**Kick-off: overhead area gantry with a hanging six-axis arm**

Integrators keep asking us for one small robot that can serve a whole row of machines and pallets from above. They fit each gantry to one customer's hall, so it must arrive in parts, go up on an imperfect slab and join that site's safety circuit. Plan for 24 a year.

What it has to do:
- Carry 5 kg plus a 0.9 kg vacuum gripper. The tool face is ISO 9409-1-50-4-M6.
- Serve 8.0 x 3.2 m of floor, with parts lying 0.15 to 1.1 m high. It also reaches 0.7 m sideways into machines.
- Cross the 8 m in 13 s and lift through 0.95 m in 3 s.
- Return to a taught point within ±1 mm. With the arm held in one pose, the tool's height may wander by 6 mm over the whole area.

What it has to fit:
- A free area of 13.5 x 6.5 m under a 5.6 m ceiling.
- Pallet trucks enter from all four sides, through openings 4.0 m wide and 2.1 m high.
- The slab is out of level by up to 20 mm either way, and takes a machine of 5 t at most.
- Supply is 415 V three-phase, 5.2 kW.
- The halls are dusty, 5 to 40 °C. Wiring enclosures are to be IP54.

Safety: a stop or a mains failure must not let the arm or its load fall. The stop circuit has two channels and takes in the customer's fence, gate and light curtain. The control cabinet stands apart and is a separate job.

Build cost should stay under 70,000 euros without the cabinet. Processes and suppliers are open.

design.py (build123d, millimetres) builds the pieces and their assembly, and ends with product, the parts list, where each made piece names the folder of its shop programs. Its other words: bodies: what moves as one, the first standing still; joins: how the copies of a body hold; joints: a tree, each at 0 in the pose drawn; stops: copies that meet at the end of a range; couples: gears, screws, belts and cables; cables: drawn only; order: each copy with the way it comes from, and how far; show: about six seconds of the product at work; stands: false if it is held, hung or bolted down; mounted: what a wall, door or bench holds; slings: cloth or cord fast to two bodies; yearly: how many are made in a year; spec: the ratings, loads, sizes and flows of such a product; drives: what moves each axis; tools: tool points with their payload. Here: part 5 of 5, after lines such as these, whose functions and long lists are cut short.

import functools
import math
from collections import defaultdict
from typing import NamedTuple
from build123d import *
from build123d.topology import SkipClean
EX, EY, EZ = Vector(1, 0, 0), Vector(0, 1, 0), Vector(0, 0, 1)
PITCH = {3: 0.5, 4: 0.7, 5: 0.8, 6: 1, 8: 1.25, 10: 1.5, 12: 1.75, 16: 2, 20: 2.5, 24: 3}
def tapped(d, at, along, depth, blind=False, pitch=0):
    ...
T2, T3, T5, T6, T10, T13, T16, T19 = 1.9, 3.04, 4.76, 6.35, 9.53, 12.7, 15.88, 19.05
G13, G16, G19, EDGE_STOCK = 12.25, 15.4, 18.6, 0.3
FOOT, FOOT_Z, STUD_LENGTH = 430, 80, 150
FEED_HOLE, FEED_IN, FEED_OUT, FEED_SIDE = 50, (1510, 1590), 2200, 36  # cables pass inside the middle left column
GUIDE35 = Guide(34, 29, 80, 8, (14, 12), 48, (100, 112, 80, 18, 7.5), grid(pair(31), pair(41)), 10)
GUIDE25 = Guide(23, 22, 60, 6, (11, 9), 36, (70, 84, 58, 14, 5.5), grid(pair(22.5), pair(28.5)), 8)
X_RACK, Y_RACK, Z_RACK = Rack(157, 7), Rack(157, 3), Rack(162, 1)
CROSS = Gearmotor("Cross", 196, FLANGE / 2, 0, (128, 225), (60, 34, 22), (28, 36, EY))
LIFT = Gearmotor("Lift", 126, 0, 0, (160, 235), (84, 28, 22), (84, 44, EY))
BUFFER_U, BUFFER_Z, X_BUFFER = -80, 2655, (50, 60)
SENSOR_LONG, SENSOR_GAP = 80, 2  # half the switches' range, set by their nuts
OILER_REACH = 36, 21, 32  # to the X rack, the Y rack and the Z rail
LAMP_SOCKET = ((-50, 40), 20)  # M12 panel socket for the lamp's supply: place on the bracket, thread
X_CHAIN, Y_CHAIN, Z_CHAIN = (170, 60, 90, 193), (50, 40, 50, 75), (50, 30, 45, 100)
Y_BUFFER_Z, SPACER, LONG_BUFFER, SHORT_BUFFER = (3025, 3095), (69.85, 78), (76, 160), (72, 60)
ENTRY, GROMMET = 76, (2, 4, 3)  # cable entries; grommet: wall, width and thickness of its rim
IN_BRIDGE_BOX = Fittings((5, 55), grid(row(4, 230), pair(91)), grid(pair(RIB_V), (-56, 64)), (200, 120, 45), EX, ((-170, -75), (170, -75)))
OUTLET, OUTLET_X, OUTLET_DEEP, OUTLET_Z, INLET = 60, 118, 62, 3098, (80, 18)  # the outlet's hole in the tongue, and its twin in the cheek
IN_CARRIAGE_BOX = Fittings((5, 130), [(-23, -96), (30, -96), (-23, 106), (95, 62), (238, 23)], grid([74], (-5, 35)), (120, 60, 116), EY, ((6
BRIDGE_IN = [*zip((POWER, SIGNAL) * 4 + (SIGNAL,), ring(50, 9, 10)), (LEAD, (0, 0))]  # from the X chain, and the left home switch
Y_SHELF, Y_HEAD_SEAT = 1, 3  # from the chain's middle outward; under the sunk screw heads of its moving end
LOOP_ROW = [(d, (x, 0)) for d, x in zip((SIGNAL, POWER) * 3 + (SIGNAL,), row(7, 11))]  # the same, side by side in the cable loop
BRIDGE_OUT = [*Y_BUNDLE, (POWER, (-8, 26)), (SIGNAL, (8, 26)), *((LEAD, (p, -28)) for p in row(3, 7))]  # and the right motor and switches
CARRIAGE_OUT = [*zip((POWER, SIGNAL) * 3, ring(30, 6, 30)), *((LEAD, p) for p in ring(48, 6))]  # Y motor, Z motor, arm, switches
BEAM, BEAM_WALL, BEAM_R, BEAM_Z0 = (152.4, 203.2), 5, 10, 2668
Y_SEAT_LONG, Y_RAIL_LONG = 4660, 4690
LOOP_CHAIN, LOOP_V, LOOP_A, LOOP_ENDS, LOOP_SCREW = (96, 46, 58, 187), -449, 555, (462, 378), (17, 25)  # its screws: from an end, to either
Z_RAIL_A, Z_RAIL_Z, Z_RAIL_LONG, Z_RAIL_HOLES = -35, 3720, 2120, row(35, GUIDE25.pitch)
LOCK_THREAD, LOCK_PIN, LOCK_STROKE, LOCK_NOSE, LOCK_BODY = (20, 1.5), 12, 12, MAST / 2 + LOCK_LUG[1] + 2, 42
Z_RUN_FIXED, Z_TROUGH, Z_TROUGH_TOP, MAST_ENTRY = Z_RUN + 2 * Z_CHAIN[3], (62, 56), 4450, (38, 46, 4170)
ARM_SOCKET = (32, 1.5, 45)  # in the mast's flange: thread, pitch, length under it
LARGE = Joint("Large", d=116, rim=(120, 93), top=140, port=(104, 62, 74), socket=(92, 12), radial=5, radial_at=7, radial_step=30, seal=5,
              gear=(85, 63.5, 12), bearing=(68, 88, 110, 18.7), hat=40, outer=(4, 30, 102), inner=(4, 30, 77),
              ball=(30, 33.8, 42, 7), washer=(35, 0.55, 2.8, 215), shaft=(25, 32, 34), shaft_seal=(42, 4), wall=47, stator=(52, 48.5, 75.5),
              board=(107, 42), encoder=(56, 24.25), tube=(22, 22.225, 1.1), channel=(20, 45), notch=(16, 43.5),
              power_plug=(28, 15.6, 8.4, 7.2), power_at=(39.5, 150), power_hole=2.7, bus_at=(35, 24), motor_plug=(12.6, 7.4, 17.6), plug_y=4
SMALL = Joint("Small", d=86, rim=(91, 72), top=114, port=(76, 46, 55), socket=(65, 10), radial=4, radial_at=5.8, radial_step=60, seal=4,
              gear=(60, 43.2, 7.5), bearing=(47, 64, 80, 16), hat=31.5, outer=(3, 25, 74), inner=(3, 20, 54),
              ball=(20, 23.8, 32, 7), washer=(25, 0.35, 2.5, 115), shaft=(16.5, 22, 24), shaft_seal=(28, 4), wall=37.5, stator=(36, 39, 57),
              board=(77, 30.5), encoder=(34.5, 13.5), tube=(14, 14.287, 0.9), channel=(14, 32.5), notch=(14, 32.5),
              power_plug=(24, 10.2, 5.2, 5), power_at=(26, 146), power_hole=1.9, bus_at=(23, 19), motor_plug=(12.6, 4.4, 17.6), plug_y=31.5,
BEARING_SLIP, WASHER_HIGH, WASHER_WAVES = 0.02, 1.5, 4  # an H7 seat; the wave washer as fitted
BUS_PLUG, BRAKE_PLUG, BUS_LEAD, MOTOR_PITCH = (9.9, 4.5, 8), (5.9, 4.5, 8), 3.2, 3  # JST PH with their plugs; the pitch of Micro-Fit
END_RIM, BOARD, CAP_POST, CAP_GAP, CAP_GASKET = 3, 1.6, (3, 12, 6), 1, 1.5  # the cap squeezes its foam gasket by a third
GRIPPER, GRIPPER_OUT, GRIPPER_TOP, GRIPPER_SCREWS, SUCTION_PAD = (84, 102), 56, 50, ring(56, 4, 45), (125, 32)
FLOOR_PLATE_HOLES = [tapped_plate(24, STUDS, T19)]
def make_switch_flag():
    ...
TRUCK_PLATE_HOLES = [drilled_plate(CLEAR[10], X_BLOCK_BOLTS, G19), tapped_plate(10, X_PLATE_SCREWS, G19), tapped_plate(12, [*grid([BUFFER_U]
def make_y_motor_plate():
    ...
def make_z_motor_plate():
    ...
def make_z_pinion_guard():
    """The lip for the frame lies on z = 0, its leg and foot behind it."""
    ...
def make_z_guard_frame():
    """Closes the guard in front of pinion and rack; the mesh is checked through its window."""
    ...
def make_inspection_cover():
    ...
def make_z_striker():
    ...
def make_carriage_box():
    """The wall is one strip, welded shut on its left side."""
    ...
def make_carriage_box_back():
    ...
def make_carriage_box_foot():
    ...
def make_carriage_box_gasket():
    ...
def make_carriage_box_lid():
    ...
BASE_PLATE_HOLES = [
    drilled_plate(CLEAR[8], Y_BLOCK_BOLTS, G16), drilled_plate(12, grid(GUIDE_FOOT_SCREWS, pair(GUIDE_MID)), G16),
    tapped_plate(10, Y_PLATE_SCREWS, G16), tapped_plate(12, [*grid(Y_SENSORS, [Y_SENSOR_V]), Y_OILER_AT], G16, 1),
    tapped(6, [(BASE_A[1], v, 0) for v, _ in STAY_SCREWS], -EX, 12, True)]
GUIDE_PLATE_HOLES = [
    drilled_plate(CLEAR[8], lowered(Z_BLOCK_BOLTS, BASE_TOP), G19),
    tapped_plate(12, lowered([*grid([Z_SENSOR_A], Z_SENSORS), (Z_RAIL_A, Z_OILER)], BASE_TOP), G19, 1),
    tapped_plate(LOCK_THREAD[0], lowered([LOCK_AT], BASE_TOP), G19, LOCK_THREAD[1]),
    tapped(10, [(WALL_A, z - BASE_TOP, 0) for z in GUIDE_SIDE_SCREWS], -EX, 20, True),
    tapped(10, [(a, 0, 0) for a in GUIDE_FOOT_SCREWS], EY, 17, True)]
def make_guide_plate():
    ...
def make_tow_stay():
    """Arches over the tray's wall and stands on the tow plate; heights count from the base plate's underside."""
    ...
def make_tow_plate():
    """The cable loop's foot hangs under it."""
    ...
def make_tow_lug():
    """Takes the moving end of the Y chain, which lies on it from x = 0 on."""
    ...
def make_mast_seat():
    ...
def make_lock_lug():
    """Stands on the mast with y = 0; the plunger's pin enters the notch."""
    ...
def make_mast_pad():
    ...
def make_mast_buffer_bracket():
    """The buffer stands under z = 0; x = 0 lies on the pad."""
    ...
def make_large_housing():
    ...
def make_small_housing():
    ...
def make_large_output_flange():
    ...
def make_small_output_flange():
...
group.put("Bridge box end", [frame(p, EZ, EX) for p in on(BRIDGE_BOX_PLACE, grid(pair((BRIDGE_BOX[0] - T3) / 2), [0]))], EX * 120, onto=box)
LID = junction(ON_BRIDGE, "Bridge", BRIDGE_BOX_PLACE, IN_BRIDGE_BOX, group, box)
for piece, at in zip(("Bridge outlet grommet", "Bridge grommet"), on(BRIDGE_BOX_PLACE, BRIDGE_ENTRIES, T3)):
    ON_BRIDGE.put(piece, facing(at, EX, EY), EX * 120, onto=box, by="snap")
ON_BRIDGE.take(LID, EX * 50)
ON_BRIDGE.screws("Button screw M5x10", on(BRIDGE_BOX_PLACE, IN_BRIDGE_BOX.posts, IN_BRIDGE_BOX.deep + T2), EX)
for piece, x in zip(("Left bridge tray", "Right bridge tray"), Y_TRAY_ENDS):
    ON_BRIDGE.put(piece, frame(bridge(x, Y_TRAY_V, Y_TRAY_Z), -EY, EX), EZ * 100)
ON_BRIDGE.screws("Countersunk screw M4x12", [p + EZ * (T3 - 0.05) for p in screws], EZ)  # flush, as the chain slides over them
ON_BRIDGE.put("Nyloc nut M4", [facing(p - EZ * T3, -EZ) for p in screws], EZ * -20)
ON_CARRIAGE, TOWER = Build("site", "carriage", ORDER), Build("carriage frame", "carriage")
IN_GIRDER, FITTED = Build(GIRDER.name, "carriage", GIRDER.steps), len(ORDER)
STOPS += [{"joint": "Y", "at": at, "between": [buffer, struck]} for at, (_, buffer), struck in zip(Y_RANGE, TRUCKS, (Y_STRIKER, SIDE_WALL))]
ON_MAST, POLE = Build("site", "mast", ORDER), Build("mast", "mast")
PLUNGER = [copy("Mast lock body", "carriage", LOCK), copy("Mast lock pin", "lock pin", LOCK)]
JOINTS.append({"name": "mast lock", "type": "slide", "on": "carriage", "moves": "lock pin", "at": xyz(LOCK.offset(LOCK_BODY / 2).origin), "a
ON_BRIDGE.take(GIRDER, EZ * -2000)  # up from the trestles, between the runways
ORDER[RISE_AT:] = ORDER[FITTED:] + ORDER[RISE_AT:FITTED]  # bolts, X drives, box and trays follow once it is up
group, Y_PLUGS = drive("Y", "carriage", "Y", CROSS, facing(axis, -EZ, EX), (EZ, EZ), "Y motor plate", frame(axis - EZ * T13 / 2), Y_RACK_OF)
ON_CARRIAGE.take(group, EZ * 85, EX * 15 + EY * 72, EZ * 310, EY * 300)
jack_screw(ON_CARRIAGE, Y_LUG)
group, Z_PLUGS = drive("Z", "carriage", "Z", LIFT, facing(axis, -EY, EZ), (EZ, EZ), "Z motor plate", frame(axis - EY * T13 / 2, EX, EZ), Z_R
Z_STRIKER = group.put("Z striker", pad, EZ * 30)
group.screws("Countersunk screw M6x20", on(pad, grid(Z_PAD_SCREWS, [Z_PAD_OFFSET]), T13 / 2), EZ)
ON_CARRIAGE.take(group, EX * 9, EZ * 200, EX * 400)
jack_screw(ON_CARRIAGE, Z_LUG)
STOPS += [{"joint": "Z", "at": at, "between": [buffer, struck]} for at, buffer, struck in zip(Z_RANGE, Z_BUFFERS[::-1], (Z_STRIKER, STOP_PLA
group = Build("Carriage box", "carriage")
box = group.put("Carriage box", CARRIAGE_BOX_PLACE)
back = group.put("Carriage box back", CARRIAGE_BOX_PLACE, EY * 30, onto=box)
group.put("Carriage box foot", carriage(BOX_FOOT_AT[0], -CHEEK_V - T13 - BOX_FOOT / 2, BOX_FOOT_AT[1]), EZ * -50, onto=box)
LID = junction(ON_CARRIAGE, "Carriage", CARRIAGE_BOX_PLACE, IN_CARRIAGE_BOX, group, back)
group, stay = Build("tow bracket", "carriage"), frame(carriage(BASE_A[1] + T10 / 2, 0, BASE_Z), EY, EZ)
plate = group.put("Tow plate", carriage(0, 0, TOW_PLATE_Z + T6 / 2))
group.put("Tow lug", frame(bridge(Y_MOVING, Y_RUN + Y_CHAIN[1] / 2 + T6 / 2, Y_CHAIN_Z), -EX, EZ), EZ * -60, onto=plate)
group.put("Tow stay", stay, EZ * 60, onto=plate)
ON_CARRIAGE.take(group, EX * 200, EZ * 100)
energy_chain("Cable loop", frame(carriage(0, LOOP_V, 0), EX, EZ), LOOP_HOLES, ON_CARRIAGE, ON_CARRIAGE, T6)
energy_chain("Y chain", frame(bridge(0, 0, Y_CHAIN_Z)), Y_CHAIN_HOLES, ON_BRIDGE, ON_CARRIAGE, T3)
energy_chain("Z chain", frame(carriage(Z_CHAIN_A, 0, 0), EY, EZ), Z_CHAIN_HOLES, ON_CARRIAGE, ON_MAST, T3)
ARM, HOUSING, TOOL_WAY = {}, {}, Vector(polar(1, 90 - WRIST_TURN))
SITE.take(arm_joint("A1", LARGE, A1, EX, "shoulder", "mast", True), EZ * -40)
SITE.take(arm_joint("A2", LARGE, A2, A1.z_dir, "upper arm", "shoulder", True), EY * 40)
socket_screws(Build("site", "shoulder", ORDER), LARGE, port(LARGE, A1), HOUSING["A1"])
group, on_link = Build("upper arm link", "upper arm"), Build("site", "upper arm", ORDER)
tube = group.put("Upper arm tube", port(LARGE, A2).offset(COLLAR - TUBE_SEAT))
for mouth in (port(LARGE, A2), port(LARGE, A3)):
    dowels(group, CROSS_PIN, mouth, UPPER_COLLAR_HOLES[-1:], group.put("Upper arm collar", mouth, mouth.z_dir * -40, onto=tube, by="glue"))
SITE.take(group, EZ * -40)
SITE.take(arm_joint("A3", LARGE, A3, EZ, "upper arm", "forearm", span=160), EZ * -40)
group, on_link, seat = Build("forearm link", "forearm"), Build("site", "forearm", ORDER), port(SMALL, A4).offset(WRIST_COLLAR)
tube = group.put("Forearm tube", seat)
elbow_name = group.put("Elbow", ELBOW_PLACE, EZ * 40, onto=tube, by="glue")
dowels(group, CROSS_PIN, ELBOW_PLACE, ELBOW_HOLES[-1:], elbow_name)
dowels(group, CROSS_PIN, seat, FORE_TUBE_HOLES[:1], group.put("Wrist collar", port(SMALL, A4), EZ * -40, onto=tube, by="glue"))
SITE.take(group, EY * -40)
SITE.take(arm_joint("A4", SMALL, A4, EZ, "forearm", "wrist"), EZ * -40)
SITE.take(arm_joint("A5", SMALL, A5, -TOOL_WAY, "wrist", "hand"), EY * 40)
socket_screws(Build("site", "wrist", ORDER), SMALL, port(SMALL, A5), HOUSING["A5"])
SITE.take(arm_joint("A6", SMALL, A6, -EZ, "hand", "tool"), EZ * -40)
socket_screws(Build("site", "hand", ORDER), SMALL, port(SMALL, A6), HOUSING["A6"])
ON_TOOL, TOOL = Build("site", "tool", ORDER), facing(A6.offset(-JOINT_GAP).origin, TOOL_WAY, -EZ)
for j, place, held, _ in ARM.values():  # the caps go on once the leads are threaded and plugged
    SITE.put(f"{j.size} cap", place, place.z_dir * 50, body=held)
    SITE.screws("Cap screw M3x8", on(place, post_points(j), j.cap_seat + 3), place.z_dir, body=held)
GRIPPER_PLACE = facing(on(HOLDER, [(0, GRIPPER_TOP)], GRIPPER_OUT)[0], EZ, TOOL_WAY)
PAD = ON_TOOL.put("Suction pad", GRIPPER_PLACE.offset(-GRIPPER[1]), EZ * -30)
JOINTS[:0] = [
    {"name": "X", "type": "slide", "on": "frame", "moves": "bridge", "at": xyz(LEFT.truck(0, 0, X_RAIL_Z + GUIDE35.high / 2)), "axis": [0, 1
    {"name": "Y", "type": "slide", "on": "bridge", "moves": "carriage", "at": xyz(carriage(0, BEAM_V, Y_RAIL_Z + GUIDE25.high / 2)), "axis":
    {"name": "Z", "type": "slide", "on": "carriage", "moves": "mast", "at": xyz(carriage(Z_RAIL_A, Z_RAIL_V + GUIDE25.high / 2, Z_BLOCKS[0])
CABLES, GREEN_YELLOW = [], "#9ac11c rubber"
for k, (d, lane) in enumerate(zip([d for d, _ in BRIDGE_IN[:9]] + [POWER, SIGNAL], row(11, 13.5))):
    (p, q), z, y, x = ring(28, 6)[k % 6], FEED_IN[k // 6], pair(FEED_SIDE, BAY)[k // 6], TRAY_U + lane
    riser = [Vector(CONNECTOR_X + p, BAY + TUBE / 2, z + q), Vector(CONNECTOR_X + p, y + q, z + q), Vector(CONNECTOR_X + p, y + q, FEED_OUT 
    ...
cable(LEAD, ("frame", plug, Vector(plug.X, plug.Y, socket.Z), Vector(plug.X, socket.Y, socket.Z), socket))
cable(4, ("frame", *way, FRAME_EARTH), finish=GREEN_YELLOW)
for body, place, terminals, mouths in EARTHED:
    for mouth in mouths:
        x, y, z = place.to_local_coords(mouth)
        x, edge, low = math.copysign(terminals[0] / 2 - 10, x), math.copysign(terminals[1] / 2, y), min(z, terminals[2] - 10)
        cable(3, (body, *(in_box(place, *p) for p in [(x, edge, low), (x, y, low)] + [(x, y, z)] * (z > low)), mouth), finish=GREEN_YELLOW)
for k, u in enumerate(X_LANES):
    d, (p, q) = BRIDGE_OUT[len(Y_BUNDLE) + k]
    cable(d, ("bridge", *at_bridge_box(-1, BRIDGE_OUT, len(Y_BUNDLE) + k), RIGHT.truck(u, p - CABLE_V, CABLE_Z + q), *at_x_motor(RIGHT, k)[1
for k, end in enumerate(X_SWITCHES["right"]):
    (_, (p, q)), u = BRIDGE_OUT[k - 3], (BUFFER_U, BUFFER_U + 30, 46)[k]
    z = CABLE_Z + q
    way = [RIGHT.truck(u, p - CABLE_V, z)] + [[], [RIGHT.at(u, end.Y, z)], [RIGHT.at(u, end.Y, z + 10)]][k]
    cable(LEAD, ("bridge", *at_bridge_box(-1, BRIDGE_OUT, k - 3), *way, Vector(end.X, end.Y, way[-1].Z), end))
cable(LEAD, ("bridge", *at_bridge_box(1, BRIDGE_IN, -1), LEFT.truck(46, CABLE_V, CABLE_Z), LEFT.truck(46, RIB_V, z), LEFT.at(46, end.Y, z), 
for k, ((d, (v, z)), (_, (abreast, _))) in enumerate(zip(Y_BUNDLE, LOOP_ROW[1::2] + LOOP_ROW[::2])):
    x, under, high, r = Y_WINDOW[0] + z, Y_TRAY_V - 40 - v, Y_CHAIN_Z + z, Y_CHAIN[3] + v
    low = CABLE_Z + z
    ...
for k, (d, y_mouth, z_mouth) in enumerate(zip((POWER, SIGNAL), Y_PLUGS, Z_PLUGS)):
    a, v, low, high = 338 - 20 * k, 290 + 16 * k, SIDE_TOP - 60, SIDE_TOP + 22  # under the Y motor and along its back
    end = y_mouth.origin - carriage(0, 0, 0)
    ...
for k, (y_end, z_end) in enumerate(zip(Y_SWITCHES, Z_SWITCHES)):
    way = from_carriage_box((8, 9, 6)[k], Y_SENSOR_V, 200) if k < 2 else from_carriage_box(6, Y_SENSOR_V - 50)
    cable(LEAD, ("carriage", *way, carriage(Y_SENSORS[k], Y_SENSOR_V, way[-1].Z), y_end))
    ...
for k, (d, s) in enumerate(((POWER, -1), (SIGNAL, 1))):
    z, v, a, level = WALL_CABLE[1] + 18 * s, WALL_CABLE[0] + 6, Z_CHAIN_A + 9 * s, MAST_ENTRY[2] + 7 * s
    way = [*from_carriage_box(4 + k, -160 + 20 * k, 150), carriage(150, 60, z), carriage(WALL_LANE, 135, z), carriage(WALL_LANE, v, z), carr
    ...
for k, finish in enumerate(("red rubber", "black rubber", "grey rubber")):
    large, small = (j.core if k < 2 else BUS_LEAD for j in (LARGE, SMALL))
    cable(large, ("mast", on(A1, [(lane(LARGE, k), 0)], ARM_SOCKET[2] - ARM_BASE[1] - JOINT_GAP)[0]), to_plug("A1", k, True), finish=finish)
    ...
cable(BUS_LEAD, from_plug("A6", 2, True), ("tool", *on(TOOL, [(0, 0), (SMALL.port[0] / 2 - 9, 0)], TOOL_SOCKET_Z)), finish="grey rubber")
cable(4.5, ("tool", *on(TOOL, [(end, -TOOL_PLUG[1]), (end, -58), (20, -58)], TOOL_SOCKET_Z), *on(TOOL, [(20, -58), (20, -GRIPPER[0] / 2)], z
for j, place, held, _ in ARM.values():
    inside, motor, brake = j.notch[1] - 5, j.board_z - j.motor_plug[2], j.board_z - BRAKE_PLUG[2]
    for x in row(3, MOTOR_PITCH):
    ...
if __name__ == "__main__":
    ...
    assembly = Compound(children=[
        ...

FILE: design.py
        *copies("Switch flag", make_switch_flag()),  # Switch flag
        *copies("Mast pad", make_mast_pad()),  # Mast pad
        *copies("Lock lug", make_lock_lug()),  # Lock lug
        *copies("Mast grommet", make_grommet(MAST_ENTRY[0], BEAM_WALL)),  # Mast grommet
        *copies("Z rack", make_rack(Z_RACK)),  # Z rack
        *copies("Mast seat", make_mast_seat()),  # Mast seat
        *copies("Z rail", make_rail(GUIDE25, Z_RAIL_LONG, Z_RAIL_HOLES)),  # Z rail
        *copies("Z block", make_block(GUIDE25)),  # Z block
        *copies("Guide plate", make_guide_plate()),  # Guide plate
        *copies("Mast buffer bracket", make_mast_buffer_bracket()),  # Mast buffer bracket
        *copies("Cross gear case", make_cross_gear_case()),  # Cross gear case
        *copies("Cross motor", make_brake_motor(CROSS)),  # Cross motor
        *copies("Cross encoder", make_motor_encoder(CROSS)),  # Cross encoder
        *copies("Cross output shaft", make_output_shaft()),  # Cross output shaft
        *copies("Y motor plate", make_y_motor_plate()),  # Y motor plate
        *copies("Lift gear case", make_lift_gear_case()),  # Lift gear case
        *copies("Lift motor", make_brake_motor(LIFT)),  # Lift motor
        *copies("Lift encoder", make_motor_encoder(LIFT)),  # Lift encoder
        *copies("Lift output shaft", make_output_shaft()),  # Lift output shaft
        *copies("Z motor plate", make_z_motor_plate()),  # Z motor plate
        *copies("Z striker", make_z_striker()),  # Z striker
        *copies("Z pinion guard", make_z_pinion_guard()),  # Z pinion guard
        *copies("Z guard frame", make_z_guard_frame()),  # Z guard frame
        *copies("Inspection cover", make_inspection_cover()),  # Inspection cover
        *copies("Y rack oiler", make_oiler(OILER_REACH[1])),  # Y rack oiler
        *copies("Rail oiler", make_oiler(OILER_REACH[2])),  # Rail oiler
        *copies("Mast lock body", make_lock_body()),  # Mast lock body
        *copies("Mast lock pin", make_lock_pin()),  # Mast lock pin
        *copies("Carriage box", make_carriage_box()),  # Carriage box
        *copies("Carriage box lid", make_carriage_box_lid()),  # Carriage box lid
        *copies("Carriage box back", make_carriage_box_back()),  # Carriage box back
        *copies("Carriage box foot", make_carriage_box_foot()),  # Carriage box foot
        *copies("Carriage box gasket", make_carriage_box_gasket()),  # Carriage box gasket
        *copies("Carriage grommet", make_grommet(OUTLET, T3, CARRIAGE_OUT)),  # Carriage grommet
        *copies("Cheek grommet", make_grommet(OUTLET, T13)),  # Cheek grommet
        *copies("Carriage terminals", make_terminals(IN_CARRIAGE_BOX.terminals)),  # Carriage terminals
        *copies("Carriage lid post", make_standoff(*IN_CARRIAGE_BOX.post)),  # Carriage lid post
        *copies("Cable loop", make_energy_chain(LOOP_CHAIN, LOOP_PATH, LOOP_HOLES)),  # Cable loop
        *copies("Tow plate", make_tow_plate()),  # Tow plate
        *copies("Tow lug", make_tow_lug()),  # Tow lug
        *copies("Tow stay", make_tow_stay()),  # Tow stay
        *copies("Loop grommet", make_flat_gland(INLET, T3, LOOP_ROW)),  # Loop grommet
        *copies("Y chain", make_energy_chain(Y_CHAIN, Y_CHAIN_PATH, Y_CHAIN_HOLES, Y_SHELF)),  # Y chain
        *copies("Z chain", make_energy_chain(Z_CHAIN, Z_CHAIN_PATH, Z_CHAIN_HOLES)),  # Z chain
        *copies("Arm socket", make_arm_socket()),  # Arm socket
        *copies("Arm base", make_arm_base()),  # Arm base
        *copies("Large housing", make_large_housing()),  # Large housing
        *copies("Large ball bearing outer ring", make_ball_ring(LARGE, outer=True)),  # Large ball bearing outer ring
        *copies("Large ball bearing inner ring", make_ball_ring(LARGE, outer=False)),  # Large ball bearing inner ring
        *copies("Large stator", make_stator(LARGE)),  # Large stator
        *copies("Large rotor shaft", make_large_rotor_shaft()),  # Large rotor shaft

        *copies("Large rotor", make_rotor(LARGE)),  # Large rotor
        *copies("Large end plate", make_large_end_plate()),  # Large end plate
        *copies("Large board post", make_standoff(*LARGE.board_post)),  # Large board post
        *copies("Large brake coil", make_brake_coil(LARGE)),  # Large brake coil
        *copies("Large brake disc", make_brake_disc(LARGE)),  # Large brake disc
        *copies("Large motor encoder", make_encoder(LARGE, LARGE.ball[0])),  # Large motor encoder
        *copies("Large circular spline", make_circular_spline(LARGE)),  # Large circular spline
        *copies("Large flexspline", make_flexspline(LARGE)),  # Large flexspline
        *copies("Large wave generator", make_wave_generator(LARGE)),  # Large wave generator
        *copies("Large output bearing outer ring", make_bearing_outer_ring(LARGE)),  # Large output bearing outer ring
        *copies("Large output bearing inner ring", make_bearing_inner_ring(LARGE)),  # Large output bearing inner ring
        *copies("Large lip seal", make_output_seal(LARGE)),  # Large lip seal
        *copies("Large shaft seal", make_shaft_seal(LARGE)),  # Large shaft seal
        *copies("Large output flange", make_large_output_flange()),  # Large output flange
        *copies("Large cable tube", make_large_cable_tube()),  # Large cable tube
        *copies("Large wave washer", make_wave_washer(LARGE)),  # Large wave washer
        *copies("Large driver board", make_large_driver_board()),  # Large driver board
        *copies("Large power plug", make_plug(LARGE.power_plug)),  # Large power plug
        *copies("Large motor plug", make_plug(LARGE.motor_plug)),  # Large motor plug
        *copies("Large tube bush", make_tube_bush(LARGE)),  # Large tube bush
        *copies("Cap post", make_standoff(*CAP_POST)),  # Cap post
        *copies("Large output encoder", make_encoder(LARGE, LARGE.tube[0])),  # Large output encoder
        *copies("Bus plug", make_plug(BUS_PLUG)),  # Bus plug
        *copies("Brake plug", make_plug(BRAKE_PLUG)),  # Brake plug
        *copies("Large cap", make_large_cap()),  # Large cap
        *copies("Large cap gasket", make_large_cap_gasket()),  # Large cap gasket
        *copies("Upper arm tube", make_upper_arm_tube()),  # Upper arm tube
        *copies("Upper arm collar", make_upper_arm_collar()),  # Upper arm collar
        *copies("Forearm tube", make_forearm_tube()),  # Forearm tube
        *copies("Elbow", make_elbow()),  # Elbow
        *copies("Wrist collar", make_wrist_collar()),  # Wrist collar
        *copies("Small housing", make_small_housing()),  # Small housing
        *copies("Small ball bearing outer ring", make_ball_ring(SMALL, outer=True)),  # Small ball bearing outer ring
        *copies("Small ball bearing inner ring", make_ball_ring(SMALL, outer=False)),  # Small ball bearing inner ring
        *copies("Small stator", make_stator(SMALL)),  # Small stator
        *copies("Small rotor shaft", make_small_rotor_shaft()),  # Small rotor shaft
        *copies("Small rotor", make_rotor(SMALL)),  # Small rotor
        *copies("Small end plate", make_small_end_plate()),  # Small end plate
        *copies("Small board post", make_standoff(*SMALL.board_post)),  # Small board post
        *copies("Small brake coil", make_brake_coil(SMALL)),  # Small brake coil
        *copies("Small brake disc", make_brake_disc(SMALL)),  # Small brake disc
        *copies("Small motor encoder", make_encoder(SMALL, SMALL.ball[0])),  # Small motor encoder
        *copies("Small circular spline", make_circular_spline(SMALL)),  # Small circular spline
        *copies("Small flexspline", make_flexspline(SMALL)),  # Small flexspline
        *copies("Small wave generator", make_wave_generator(SMALL)),  # Small wave generator
        *copies("Small output bearing outer ring", make_bearing_outer_ring(SMALL)),  # Small output bearing outer ring
        *copies("Small output bearing inner ring", make_bearing_inner_ring(SMALL)),  # Small output bearing inner ring
        *copies("Small lip seal", make_output_seal(SMALL)),  # Small lip seal
        *copies("Small shaft seal", make_shaft_seal(SMALL)),  # Small shaft seal
        *copies("Small output flange", make_small_output_flange()),  # Small output flange
        *copies("Small cable tube", make_small_cable_tube()),  # Small cable tube
        *copies("Small wave washer", make_wave_washer(SMALL)),  # Small wave washer
        *copies("Small driver board", make_small_driver_board()),  # Small driver board
        *copies("Small power plug", make_plug(SMALL.power_plug)),  # Small power plug
        *copies("Small motor plug", make_plug(SMALL.motor_plug)),  # Small motor plug
        *copies("Small tube bush", make_tube_bush(SMALL)),  # Small tube bush
        *copies("Small output encoder", make_encoder(SMALL, SMALL.tube[0])),  # Small output encoder
        *copies("Small cap", make_small_cap()),  # Small cap
        *copies("Small cap gasket", make_small_cap_gasket()),  # Small cap gasket
        *copies("Tool flange", make_tool_flange()),  # Tool flange
        *copies("Tool plug", make_tool_plug()),  # Tool plug
        *copies("Tool bracket", make_tool_bracket()),  # Tool bracket
        *copies("Gripper", make_gripper()),  # Gripper
        *copies("Suction pad", make_suction_pad()),  # Suction pad
        *copies("Button screw M3x5", make_button_screw(3, 5)),  # Button screw M3x5
        *copies("Button screw M5x8", make_button_screw(5, 8)),  # Button screw M5x8
        *copies("Button screw M5x10", make_button_screw(5, 10)),  # Button screw M5x10
        *copies("Button screw M5x12", make_button_screw(5, 12)),  # Button screw M5x12
        *copies("Button screw M6x10", make_button_screw(6, 10)),  # Button screw M6x10
        *copies("Button screw M6x12", make_button_screw(6, 12)),  # Button screw M6x12
        *copies("Button screw M6x16", make_button_screw(6, 16)),  # Button screw M6x16
        *copies("Button screw M8x12", make_button_screw(8, 12)),  # Button screw M8x12
        *copies("Button screw M8x16", make_button_screw(8, 16)),  # Button screw M8x16
        *copies("Cap screw M3x8", make_cap_screw(3, 8)),  # Cap screw M3x8
        *copies("Cap screw M3x12", make_cap_screw(3, 12)),  # Cap screw M3x12
        *copies("Cap screw M3x16", make_cap_screw(3, 16)),  # Cap screw M3x16
        *copies("Cap screw M3x20", make_cap_screw(3, 20)),  # Cap screw M3x20
        *copies("Cap screw M3x25", make_cap_screw(3, 25)),  # Cap screw M3x25
        *copies("Cap screw M4x30", make_cap_screw(4, 30)),  # Cap screw M4x30
        *copies("Cap screw M6x12", make_cap_screw(6, 12)),  # Cap screw M6x12
        *copies("Cap screw M6x20", make_cap_screw(6, 20)),  # Cap screw M6x20
        *copies("Cap screw M8x16", make_cap_screw(8, 16)),  # Cap screw M8x16
        *copies("Cap screw M8x25", make_cap_screw(8, 25)),  # Cap screw M8x25
        *copies("Cap screw M8x30", make_cap_screw(8, 30)),  # Cap screw M8x30
        *copies("Cap screw M8x50", make_cap_screw(8, 50)),  # Cap screw M8x50
        *copies("Cap screw M10x25", make_cap_screw(10, 25)),  # Cap screw M10x25
        *copies("Cap screw M10x30", make_cap_screw(10, 30)),  # Cap screw M10x30
        *copies("Cap screw M10x35", make_cap_screw(10, 35)),  # Cap screw M10x35
        *copies("Cap screw M12x25", make_cap_screw(12, 25)),  # Cap screw M12x25
        *copies("Cap screw M12x110", make_cap_screw(12, 110)),  # Cap screw M12x110
        *copies("Clinch stud M5x15", make_pin(5, 15)),  # Clinch stud M5x15
        *copies("Countersunk screw M4x12", make_countersunk_screw(4, 12)),  # Countersunk screw M4x12
        *copies("Countersunk screw M5x16", make_countersunk_screw(5, 16)),  # Countersunk screw M5x16
        *copies("Countersunk screw M6x20", make_countersunk_screw(6, 20)),  # Countersunk screw M6x20
        *copies("Dowel 4x8", make_pin(4, 8)),  # Dowel 4x8
        *copies("Dowel 4x12", make_pin(4, 12)),  # Dowel 4x12
        *copies("Dowel 5x16", make_pin(5, 16)),  # Dowel 5x16
        *copies("Dowel 6x10", make_pin(6, 10)),  # Dowel 6x10
        *copies("Dowel 8x16", make_pin(8, 16)),  # Dowel 8x16
        *copies("Dowel 10x30", make_pin(10, 30)),  # Dowel 10x30
        *copies("Hex bolt M6x35", make_hex_bolt(6, 35)),  # Hex bolt M6x35
        *copies("Hex bolt M12x30", make_hex_bolt(12, 30)),  # Hex bolt M12x30
        *copies("Hex bolt M12x55", make_hex_bolt(12, 55)),  # Hex bolt M12x55
        *copies("Hex bolt M16x30", make_hex_bolt(16, 30)),  # Hex bolt M16x30
        *copies("Lock nut M6", make_nut(6, 3)),  # Lock nut M6
        *copies("Nyloc nut M4", make_nut(4, 5)),  # Nyloc nut M4
        *copies("Nyloc nut M5", make_nut(5, 6.2)),  # Nyloc nut M5
        *copies("Nyloc nut M6", make_nut(6, 7)),  # Nyloc nut M6
        *copies("Set screw M3x5", make_set_screw(3, 5)),  # Set screw M3x5
        *copies("Washer M10", make_ring(20, 10.5, 0, 2)),  # Washer M10
    ])

# ---------------------------------------------------------------- product
S235, DC01, WHITE, GREEN, GREY = "mild steel S235", "steel DC01", "white paint", "#3fae5a paint", "#85868b paint"
ALUMINIUM, PALE = "aluminium 6061-T6", "#e6e7ea paint"
MADE = [
    (S235, WHITE, "Foot plate, Column tube, Feed column tube, Column skirt, Column flare, End gusset, Middle gusset, End head plate, Middle head plate, End pad, Middle pad, "
                  "Near runway tube, Far runway tube, Runway seat, Splice lug, Switch flag, Long switch flag, Lamp bracket, Truck plate, Truck web, Truck rib, Truck deck, Buffer post, Post gusset, "
                  "Buffer lug, Jack lug, Buffer spacer, Front beam, Rear beam, Beam pad, Bridge end plate, Front seat, Rear seat, Mast tube, Mast flange, Mast cap, Mast seat, Rack bar, Mast chain lug, Mast pad, Lock lug"),
    (S235, GREEN, "Base plate, Cheek, Tower wall, Side wall, Shelf, Upstand, Y striker, Z stop post, Z stop plate"),
    (S235, GREY, "Tow plate, Tow lug, Tow stay, Carriage box foot, Tow arm, Mast buffer bracket"),
    (S235, "zinc steel", "Floor plate, X motor plate, Y motor plate, Pinion washer"),
    (S235, "blackened steel", "End stop, Guide plate, Z motor plate, Z striker"),
    (DC01, GREY, "Chain tray bracket, Left bridge tray, Right bridge tray, Carriage box, Carriage box back, Carriage box lid, Z chain trough"),
    (DC01, "#45464a paint", "Tray, Feed tray, End tray, Chain trough, Chain end trough, Trough nose, Cable tray bracket, Bridge tray bracket"),
    (DC01, "#b4b5b8 paint", "Bridge box, Bridge box end, Bridge box lid"),
    ("foam", "black rubber", "Bridge box gasket, Carriage box gasket, Large cap gasket, Small cap gasket"),
    (DC01, "black paint", "Z pinion guard, Inspection cover"),
    ("case-hardening steel 16MnCr5", "steel", "Pinion"),
    ("acetal (POM)", "black plastic", "Glide bar"),
    ("aluminium 5052-H32", "aluminium", "Z guard frame"),
    ("aluminium 5052-H32", PALE, "Tool bracket"),
    ("aluminium A356", "#b9bcc2 paint", "Large housing, Small housing"),
    ("aluminium A356", PALE, "Elbow"),
    (ALUMINIUM, PALE, "Arm base, Forearm tube, Wrist collar, Tool flange"),
    (ALUMINIUM, GREY, "Upper arm tube, Upper arm collar"),
    (ALUMINIUM, "aluminium", "Large output flange, Small output flange, Large end plate, Small end plate"),
    ("steel C45", "steel", "Large rotor shaft, Small rotor shaft"),
    ("stainless steel 304", "stainless steel", "Large cable tube, Small cable tube"),
    ("PA12", "#74a9d0 plastic", "Large cap, Small cap"),
    ("FR4", "green plastic", "Large driver board, Small driver board")]
STANDARDS = {"Cap screw": "ISO4762", "Button screw": "ISO7380", "Countersunk screw": "ISO10642", "Hex bolt": "ISO4017", "Dowel": "ISO2338", "Washer": "ISO7089", "Lock nut": "ISO4035",
             "Nyloc nut": "ISO10511", "Clinch stud": "STUD", "Set screw": "ISO4026"}


def female(holes):
    return [{"male": False, "d": h.d, "pitch": h.pitch, "from": xyz(p), "to": xyz(Vector(p) + h.along * h.depth)} for h in holes if h.pitch for p in h.at]


def bought(name, material="steel", finish="steel", grams=None, holes=(), male=()):
    """male: diameter, pitch, z from, z to."""
    threads = female(holes) + [{"male": True, "d": d, "pitch": pitch, "from": [0, 0, z0], "to": [0, 0, z1]} for d, pitch, z0, z1 in ([male] if male else [])]
    return {"bought": name, "material": material, "finish": finish, **({"grams": grams} if grams else {}), **({"threads": threads} if threads else {})}


def gearmotor(kind, name, case, grams):
    return {f"{kind} gear case": bought(name, "aluminium", case, grams[0], GEAR_CASE_HOLES), f"{kind} motor": bought(name, "aluminium", "black paint", grams[1]),
            f"{kind} encoder": bought(name, "aluminium", case, 300), f"{kind} output shaft": bought(name, grams=700, holes=OUTPUT_SHAFT_HOLES)}


def post(d, long, stud=0):
    ends = "male-female" if stud else "female-female"
    return bought(f"hexagon standoff M{d}x{long} {ends}", finish="zinc steel", holes=standoff_holes(d, long, stud), male=(d, PITCH[d], 0, -stud) if stud else ())


def joint_parts(j, gear, motor, brake, ball, poles, plugs, grams):
    gear, motor = f"strain wave gear unit size {gear}, hollow hat type with crossed roller bearing, 100:1", f"frameless brushless motor {j.gear[0]} mm 48 V {motor} W"
    brake, rings = f"spring-applied brake 48 V {brake} N m", f"absolute magnetic nonius ring {j.encoder[0]} mm, {poles} and {poles - 1} pole pairs, on a hub"
    parts = {
        "circular spline": bought(gear, grams=grams[0]), "flexspline": bought(gear, grams=grams[1]), "wave generator": bought(gear, grams=grams[2]),
        "output bearing outer ring": bought(gear, grams=grams[3]), "output bearing inner ring": bought(gear, grams=grams[4], holes=inner_ring_holes(j)),
        "stator": bought(motor, finish="copper", grams=grams[5]), "rotor": bought(motor, grams=grams[6]),
        "brake coil": bought(brake, finish="blackened steel", grams=grams[7]), "brake disc": bought(brake),
        "ball bearing outer ring": ball, "ball bearing inner ring": ball,  # with seals on both sides
        "wave washer": bought("split wave washer {}x{}x{}, free height {}, {} N at {}".format(j.ball[2], *j.washer, WASHER_HIGH), "spring steel"),
        "lip seal": bought(f"rotary shaft seal {j.socket[0]}x{j.bearing[2]}x{j.seal} NBR", "rubber NBR", "black rubber"),
        "shaft seal": bought("rotary shaft seal {}x{}x{} NBR".format(j.shaft[1], *j.shaft_seal), "rubber NBR", "black rubber"),
        "motor encoder": bought(f"{rings}, bore {j.ball[0]}", "aluminium", "black plastic", holes=encoder_holes(j.ball[0])),
        "output encoder": bought(f"{rings}, bore {j.tube[0]}", "aluminium", "black plastic", holes=encoder_holes(j.tube[0])),
        "tube bush": bought(f"flanged polymer bush {j.tube[0]}x{j.board_hole}x3", "acetal (POM)", "grey plastic"), "board post": post(*j.board_post),
        "power plug": bought(f"keyed 2-way plug and angled header {plugs[0]}", "PA6", "yellow plastic"),
        "motor plug": bought(f"keyed plug and upright header Micro-Fit {plugs[1]}", "PA6", "black plastic")}
    return {f"{j.size} {name}": part for name, part in parts.items()}


def buffer(size, **thread):
    return bought(f"cellular polyurethane buffer {size[0]}x{size[1]} on steel plate", "TPU", "#f2e21c plastic", **thread)


def oiler(reach):
    return bought(f"single-point lubricator 60 ml, nozzle {reach}, M12x1", "PA6", "white plastic", 150, male=(12, 1, 0, -15))


BUFFER_HOLES = [tapped(12, [(0, 0, 0)], EZ, 20)]
PLUNGER_NAME = f"index plunger with rest position, pin {LOCK_PIN}, M20x1.5"
PIECES = {name: {"folder": name.lower().replace(" ", "_"), "material": material, "finish": finish} for material, finish, names in MADE for name in names.split(", ")}
for name, holes in (("Floor plate", FLOOR_PLATE_HOLES), ("Truck plate", TRUCK_PLATE_HOLES), ("Base plate", BASE_PLATE_HOLES), ("Guide plate", GUIDE_PLATE_HOLES)):
    PIECES[name]["threads"] = female(holes)
PIECES |= {name: {"bought": name.replace(kind, standard)} for name in PLACES for kind, standard in STANDARDS.items() if name.startswith(kind)}
PIECES |= {
    "Levelling stud": {"bought": f"ROD M24x{STUD_LENGTH}"}, "Levelling nut": {"bought": "ISO4032 M24"}, "Splice nut": {"bought": "ISO4032 M12"}, "Switch nut": {"bought": "ISO4035 M12x1"},
    "Anchor": bought("concrete anchor M20 with nut and washer", finish="zinc steel"),
    "X rail": bought("profile rail guide size 35"), "X block": bought("profile rail guide size 35", grams=1600, holes=block_holes(GUIDE35)),
    **{f"{axis} rail": bought(f"profile rail guide size 25, {long} long") for axis, long in (("Y", Y_RAIL_LONG), ("Z", Z_RAIL_LONG))},
    **{f"{axis} block": bought(f"profile rail guide size 25, {long} long", grams=600, holes=block_holes(GUIDE25)) for axis, long in (("Y", Y_RAIL_LONG), ("Z", Z_RAIL_LONG))},
    **{f"{axis} rack": bought(f"rack module 3, 29x29, induction-hardened, {run.lengths} x {run.long:.0f}", finish="blackened steel") for axis, run in zip("XYZ", (X_RACK, Y_RACK, Z_RACK))},
    **gearmotor("Travel", "bevel geared motor 0.55 kW 415 V 7.5:1 with 5 N m brake and encoder", "aluminium", (5500, 9500)),
    **gearmotor("Cross", "bevel geared motor 0.55 kW 415 V 7.5:1 with 5 N m brake and encoder", "black paint", (7500, 10500)),
    **gearmotor("Lift", "geared motor 1.1 kW 415 V 15:1 with 10 N m brake and encoder", "black paint", (5000, 16000)),
    "Key": bought("parallel key DIN 6885 A 8x7x36"),
    **{f"{axis} chain": bought(f"energy chain {size[0]}x{size[1]} R{size[3]}{inside}", "PA6", "black plastic", holes=holes)
       for axis, size, holes, inside in (("X", X_CHAIN, X_CHAIN_HOLES, ""), ("Y", Y_CHAIN, Y_CHAIN_HOLES, " with shelf"), ("Z", Z_CHAIN, Z_CHAIN_HOLES, ""))},
    "Cable loop": bought("energy chain {}x{} R{}".format(*LOOP_CHAIN[:2], LOOP_CHAIN[3]), "PA6", "#85868b plastic", holes=LOOP_HOLES),
    "X buffer": buffer(X_BUFFER, male=(8, 1.25, 0, -12)), "Long buffer": buffer(LONG_BUFFER, holes=BUFFER_HOLES), "Short buffer": buffer(SHORT_BUFFER, holes=BUFFER_HOLES),
    **{name: oiler(reach) for name, reach in zip(("X rack oiler", "Y rack oiler", "Rail oiler"), OILER_REACH)},
    "Proximity switch": bought("inductive proximity switch M12x1, 24 V, 4 mm", "brass", "nickel", 45, male=(12, 1, 0, SENSOR_LONG)),
    "Signal lamp": bought("LED signal tower 24 V 6 W with M12 plug", "PC", "white plastic", 600, LAMP_HOLES),
    "Lamp socket": bought("M12 panel socket, 4-way", "brass", "nickel", 20, male=(12, 1, 0, LAMP_SOCKET[1])),
    **{f"{name} grommet": bought(f"cable grommet for a {d} hole", "rubber NBR", "black rubber") for name, d in (("Column", FEED_HOLE), ("Cheek", OUTLET), ("Mast", MAST_ENTRY[0]))},
    **{f"{name} grommet": bought(f"cable entry gland IP54 with strain relief for {len(cables)} cables, for a {d} hole", "rubber NBR", "black rubber")
       for name, d, cables in (("Bridge", ENTRY, BRIDGE_IN), ("Bridge outlet", ENTRY, BRIDGE_OUT), ("Carriage", OUTLET, CARRIAGE_OUT), ("Loop", "{}x{}".format(*INLET), LOOP_ROW))},
    "Mast lock body": bought(PLUNGER_NAME, finish="blackened steel", male=(*LOCK_THREAD, 0, LOCK_BODY)), "Mast lock pin": bought(PLUNGER_NAME, finish="blackened steel"),
    "Base connector": bought("connector box 415 V 16 A, 48 V 40 A and 24 V with emergency stop button", "aluminium", PALE, 1800),
    **{f"{name} terminals": bought(f"terminal block {ways}-way 500 V 41 A with screen clamps and a partition between mains and low voltage", "PA6", "grey plastic", grams)
       for name, ways, grams in (("Bridge", 72, 700), ("Carriage", 48, 450))},
    "Arm socket": bought("hybrid panel socket M32 with plug, 2 x 48 V 40 A and 4 signals", "brass", "nickel", 150, male=(*ARM_SOCKET[:2], 0, G16)),
    "Bridge lid post": post(*IN_BRIDGE_BOX.post), "Carriage lid post": post(*IN_CARRIAGE_BOX.post), "Cap post": post(*CAP_POST),
    "Handle": bought("bridge handle 72, M5", "PA6", "black plastic", holes=HANDLE_HOLES),
    **joint_parts(LARGE, 25, 520, 2.5, bought("ball bearing 6806-2RS 30x42x7"), 64, ("XT60PW, 30 A, 60 A peak", "6-way, 2 x 8.5 A a phase"), (210, 110, 150, 450, 340, 560, 180, 260)),
    **joint_parts(SMALL, 17, 130, 0.6, {"bought": "BEARING 6804"}, 32, ("XT30PW, 15 A, 30 A peak", "3-way, 8.5 A"), (75, 50, 55, 215, 175, 190, 55, 100)),
    **{f"{name} plug": bought(f"keyed {ways}-way plug and upright header JST PH, 2 A", "PA6", "white plastic") for name, ways in (("Bus", 4), ("Brake", 2))},
    "Earth lug": bought("crimp ring terminal M5", "copper", "nickel"),
    "Tool plug": bought("M8 tool socket with angled plug, 4-way 24 V 3 A", "brass", PALE, 15, male=(8, 1, 0, -9)),
    "Gripper": bought("electric vacuum gripper 24 V 20 W with check valve and vacuum switch, CAN", "aluminium", PALE, 750, GRIPPER_HOLES),
    "Suction pad": bought("flat suction pad 125, M16x1.5", "aluminium", PALE, 160, male=(16, 1.5, 0, 10))}

product = {
    "name": "Overhead area gantry with hanging six-axis arm",
    "yearly": 24,
    "pieces": PIECES,
    "bodies": dict(BODIES),
    "joins": JOINS,
    "joints": JOINTS,  # X, Y and Z range from buffer to buffer; the limit switches stop them before
    "stops": STOPS,
    "couples": COUPLES,
    # The X chain glides on itself. Its loop's centre runs from y = -1184 to 3550 and the trough from -1300 to 10100, so the trough carries and guides it over the whole travel
    "slings": CHAINS,
    "drives": [
        # 26 N m at the pinion on Y, and at each of the two on X; 103 N m on Z
        {"joint": "X", "by": MOTORS["X left"], "rated": 1430, "peak": 2150, "speed": 730, "brake": True},
        {"joint": "Y", "by": MOTORS["Y"], "rated": 715, "peak": 1070, "speed": 730, "brake": True},
        {"joint": "Z", "by": MOTORS["Z"], "rated": 2870, "peak": 4300, "speed": 360, "brake": True},
        # A1 to A3: 1.65 N m from the motor, 101:1 at 80%; the gear bears 140 N m on average and 204 at peak
        # A4 to A6: 0.41 N m from the motor, 101:1 at 70%; the gear is rated 31 N m, and bears 70 at peak
        *[{"joint": name, "by": MOTORS[name], "rated": 130 if j is LARGE else 28, "peak": 200 if j is LARGE else 56, "speed": 180, "brake": True} for name, (j, *_) in ARM.items()]],
    "tools": [{"on": PAD, "at": xyz(GRIPPER_PLACE.offset(-GRIPPER[1] - SUCTION_PAD[1]).origin), "payload_kg": 5}],

    # The cabinet stands apart; all rails come in at the base connector. Its stop button lies in one two-channel loop with those on the cabinet, the pendant
    #   and the customer's fence, and with the gate switch and light curtain: the safety relay slows the axes, opens the 415 V and 48 V contactors and so sets every brake.
    # Each rail has its breaker in the cabinet: C10 for 415 V, 4 A for 24 V, 32 A for 48 V. The earth comes in with them and goes by a green and yellow lead
    #   to the column, by a core of each motor cable to its motor, and from the terminals to a stud on each box and each lid.
    # 415 V three-phase, 10 A: four inverters. X left, X right and Y motor 1.5 A, Z motor 2.6 A, each by a shielded 11 mm cable
    #   (4 x 1.5 and a pair for its brake coil, switched by the inverter's brake relay); each encoder by an 8 mm cable to its inverter.
    # 24 V, 5 A from the cabinet's buffered supply, which no stop cuts: ten proximity switches by 5 mm leads to the two boxes and one 8 mm multicore to the PLC's inputs;
    #   the signal tower from a PLC output, through the M12 socket on its bracket; and over a 2 A fuse, with CAN, by an 8 mm cable to the arm's socket and a 3.2 mm bus lead
    #   from board to board. That keeps controllers, encoders and the gripper alive (1.5 A), and the gripper's check valve holds the load if the mains fail.
    # 48 V, 30 A and 45 A for 4 s, which is a whole turn of all six joints at their rating (42 A); a chopper behind the contactors takes what they give back.
    #   An 11 mm cable (2 x 6 mm2, 4.8 V lost at 30 A) leads to the arm's socket, two loose 4 mm2 cores on to A3, and behind a 12 A wire-ended fuse two of 1.5 mm2 to A6.
    #   Each board drives its motor (three leads, 20 A peak on A1 to A3, 7 A on A4 to A6) and its brake (2 mm lead), and reads each encoder ring with a chip of its own.
    "cables": CABLES,
    "order": ORDER,
    "show": [
        {"move": {"X": -900, "Y": -1100, "A1": 90, "A2": 40, "A3": -80, "A4": 40}, "seconds": 1.5},
        {"move": {"Z": -900, "A5": 45}, "seconds": 1},
        {"move": {"Z": 0}, "seconds": 0.8},
        {"move": {"X": 1400, "Y": 1300, "A1": -90, "A5": -45, "A6": 25}, "seconds": 2},
        {"move": {"Z": -900, "A2": 0, "A3": 0, "A4": 0, "A6": 0}, "seconds": 1}],
    "stands": False,
    "mounted": MOUNTED,
    "spec": {"grams": 4100000, "volts": 415, "watts": 5200},
}
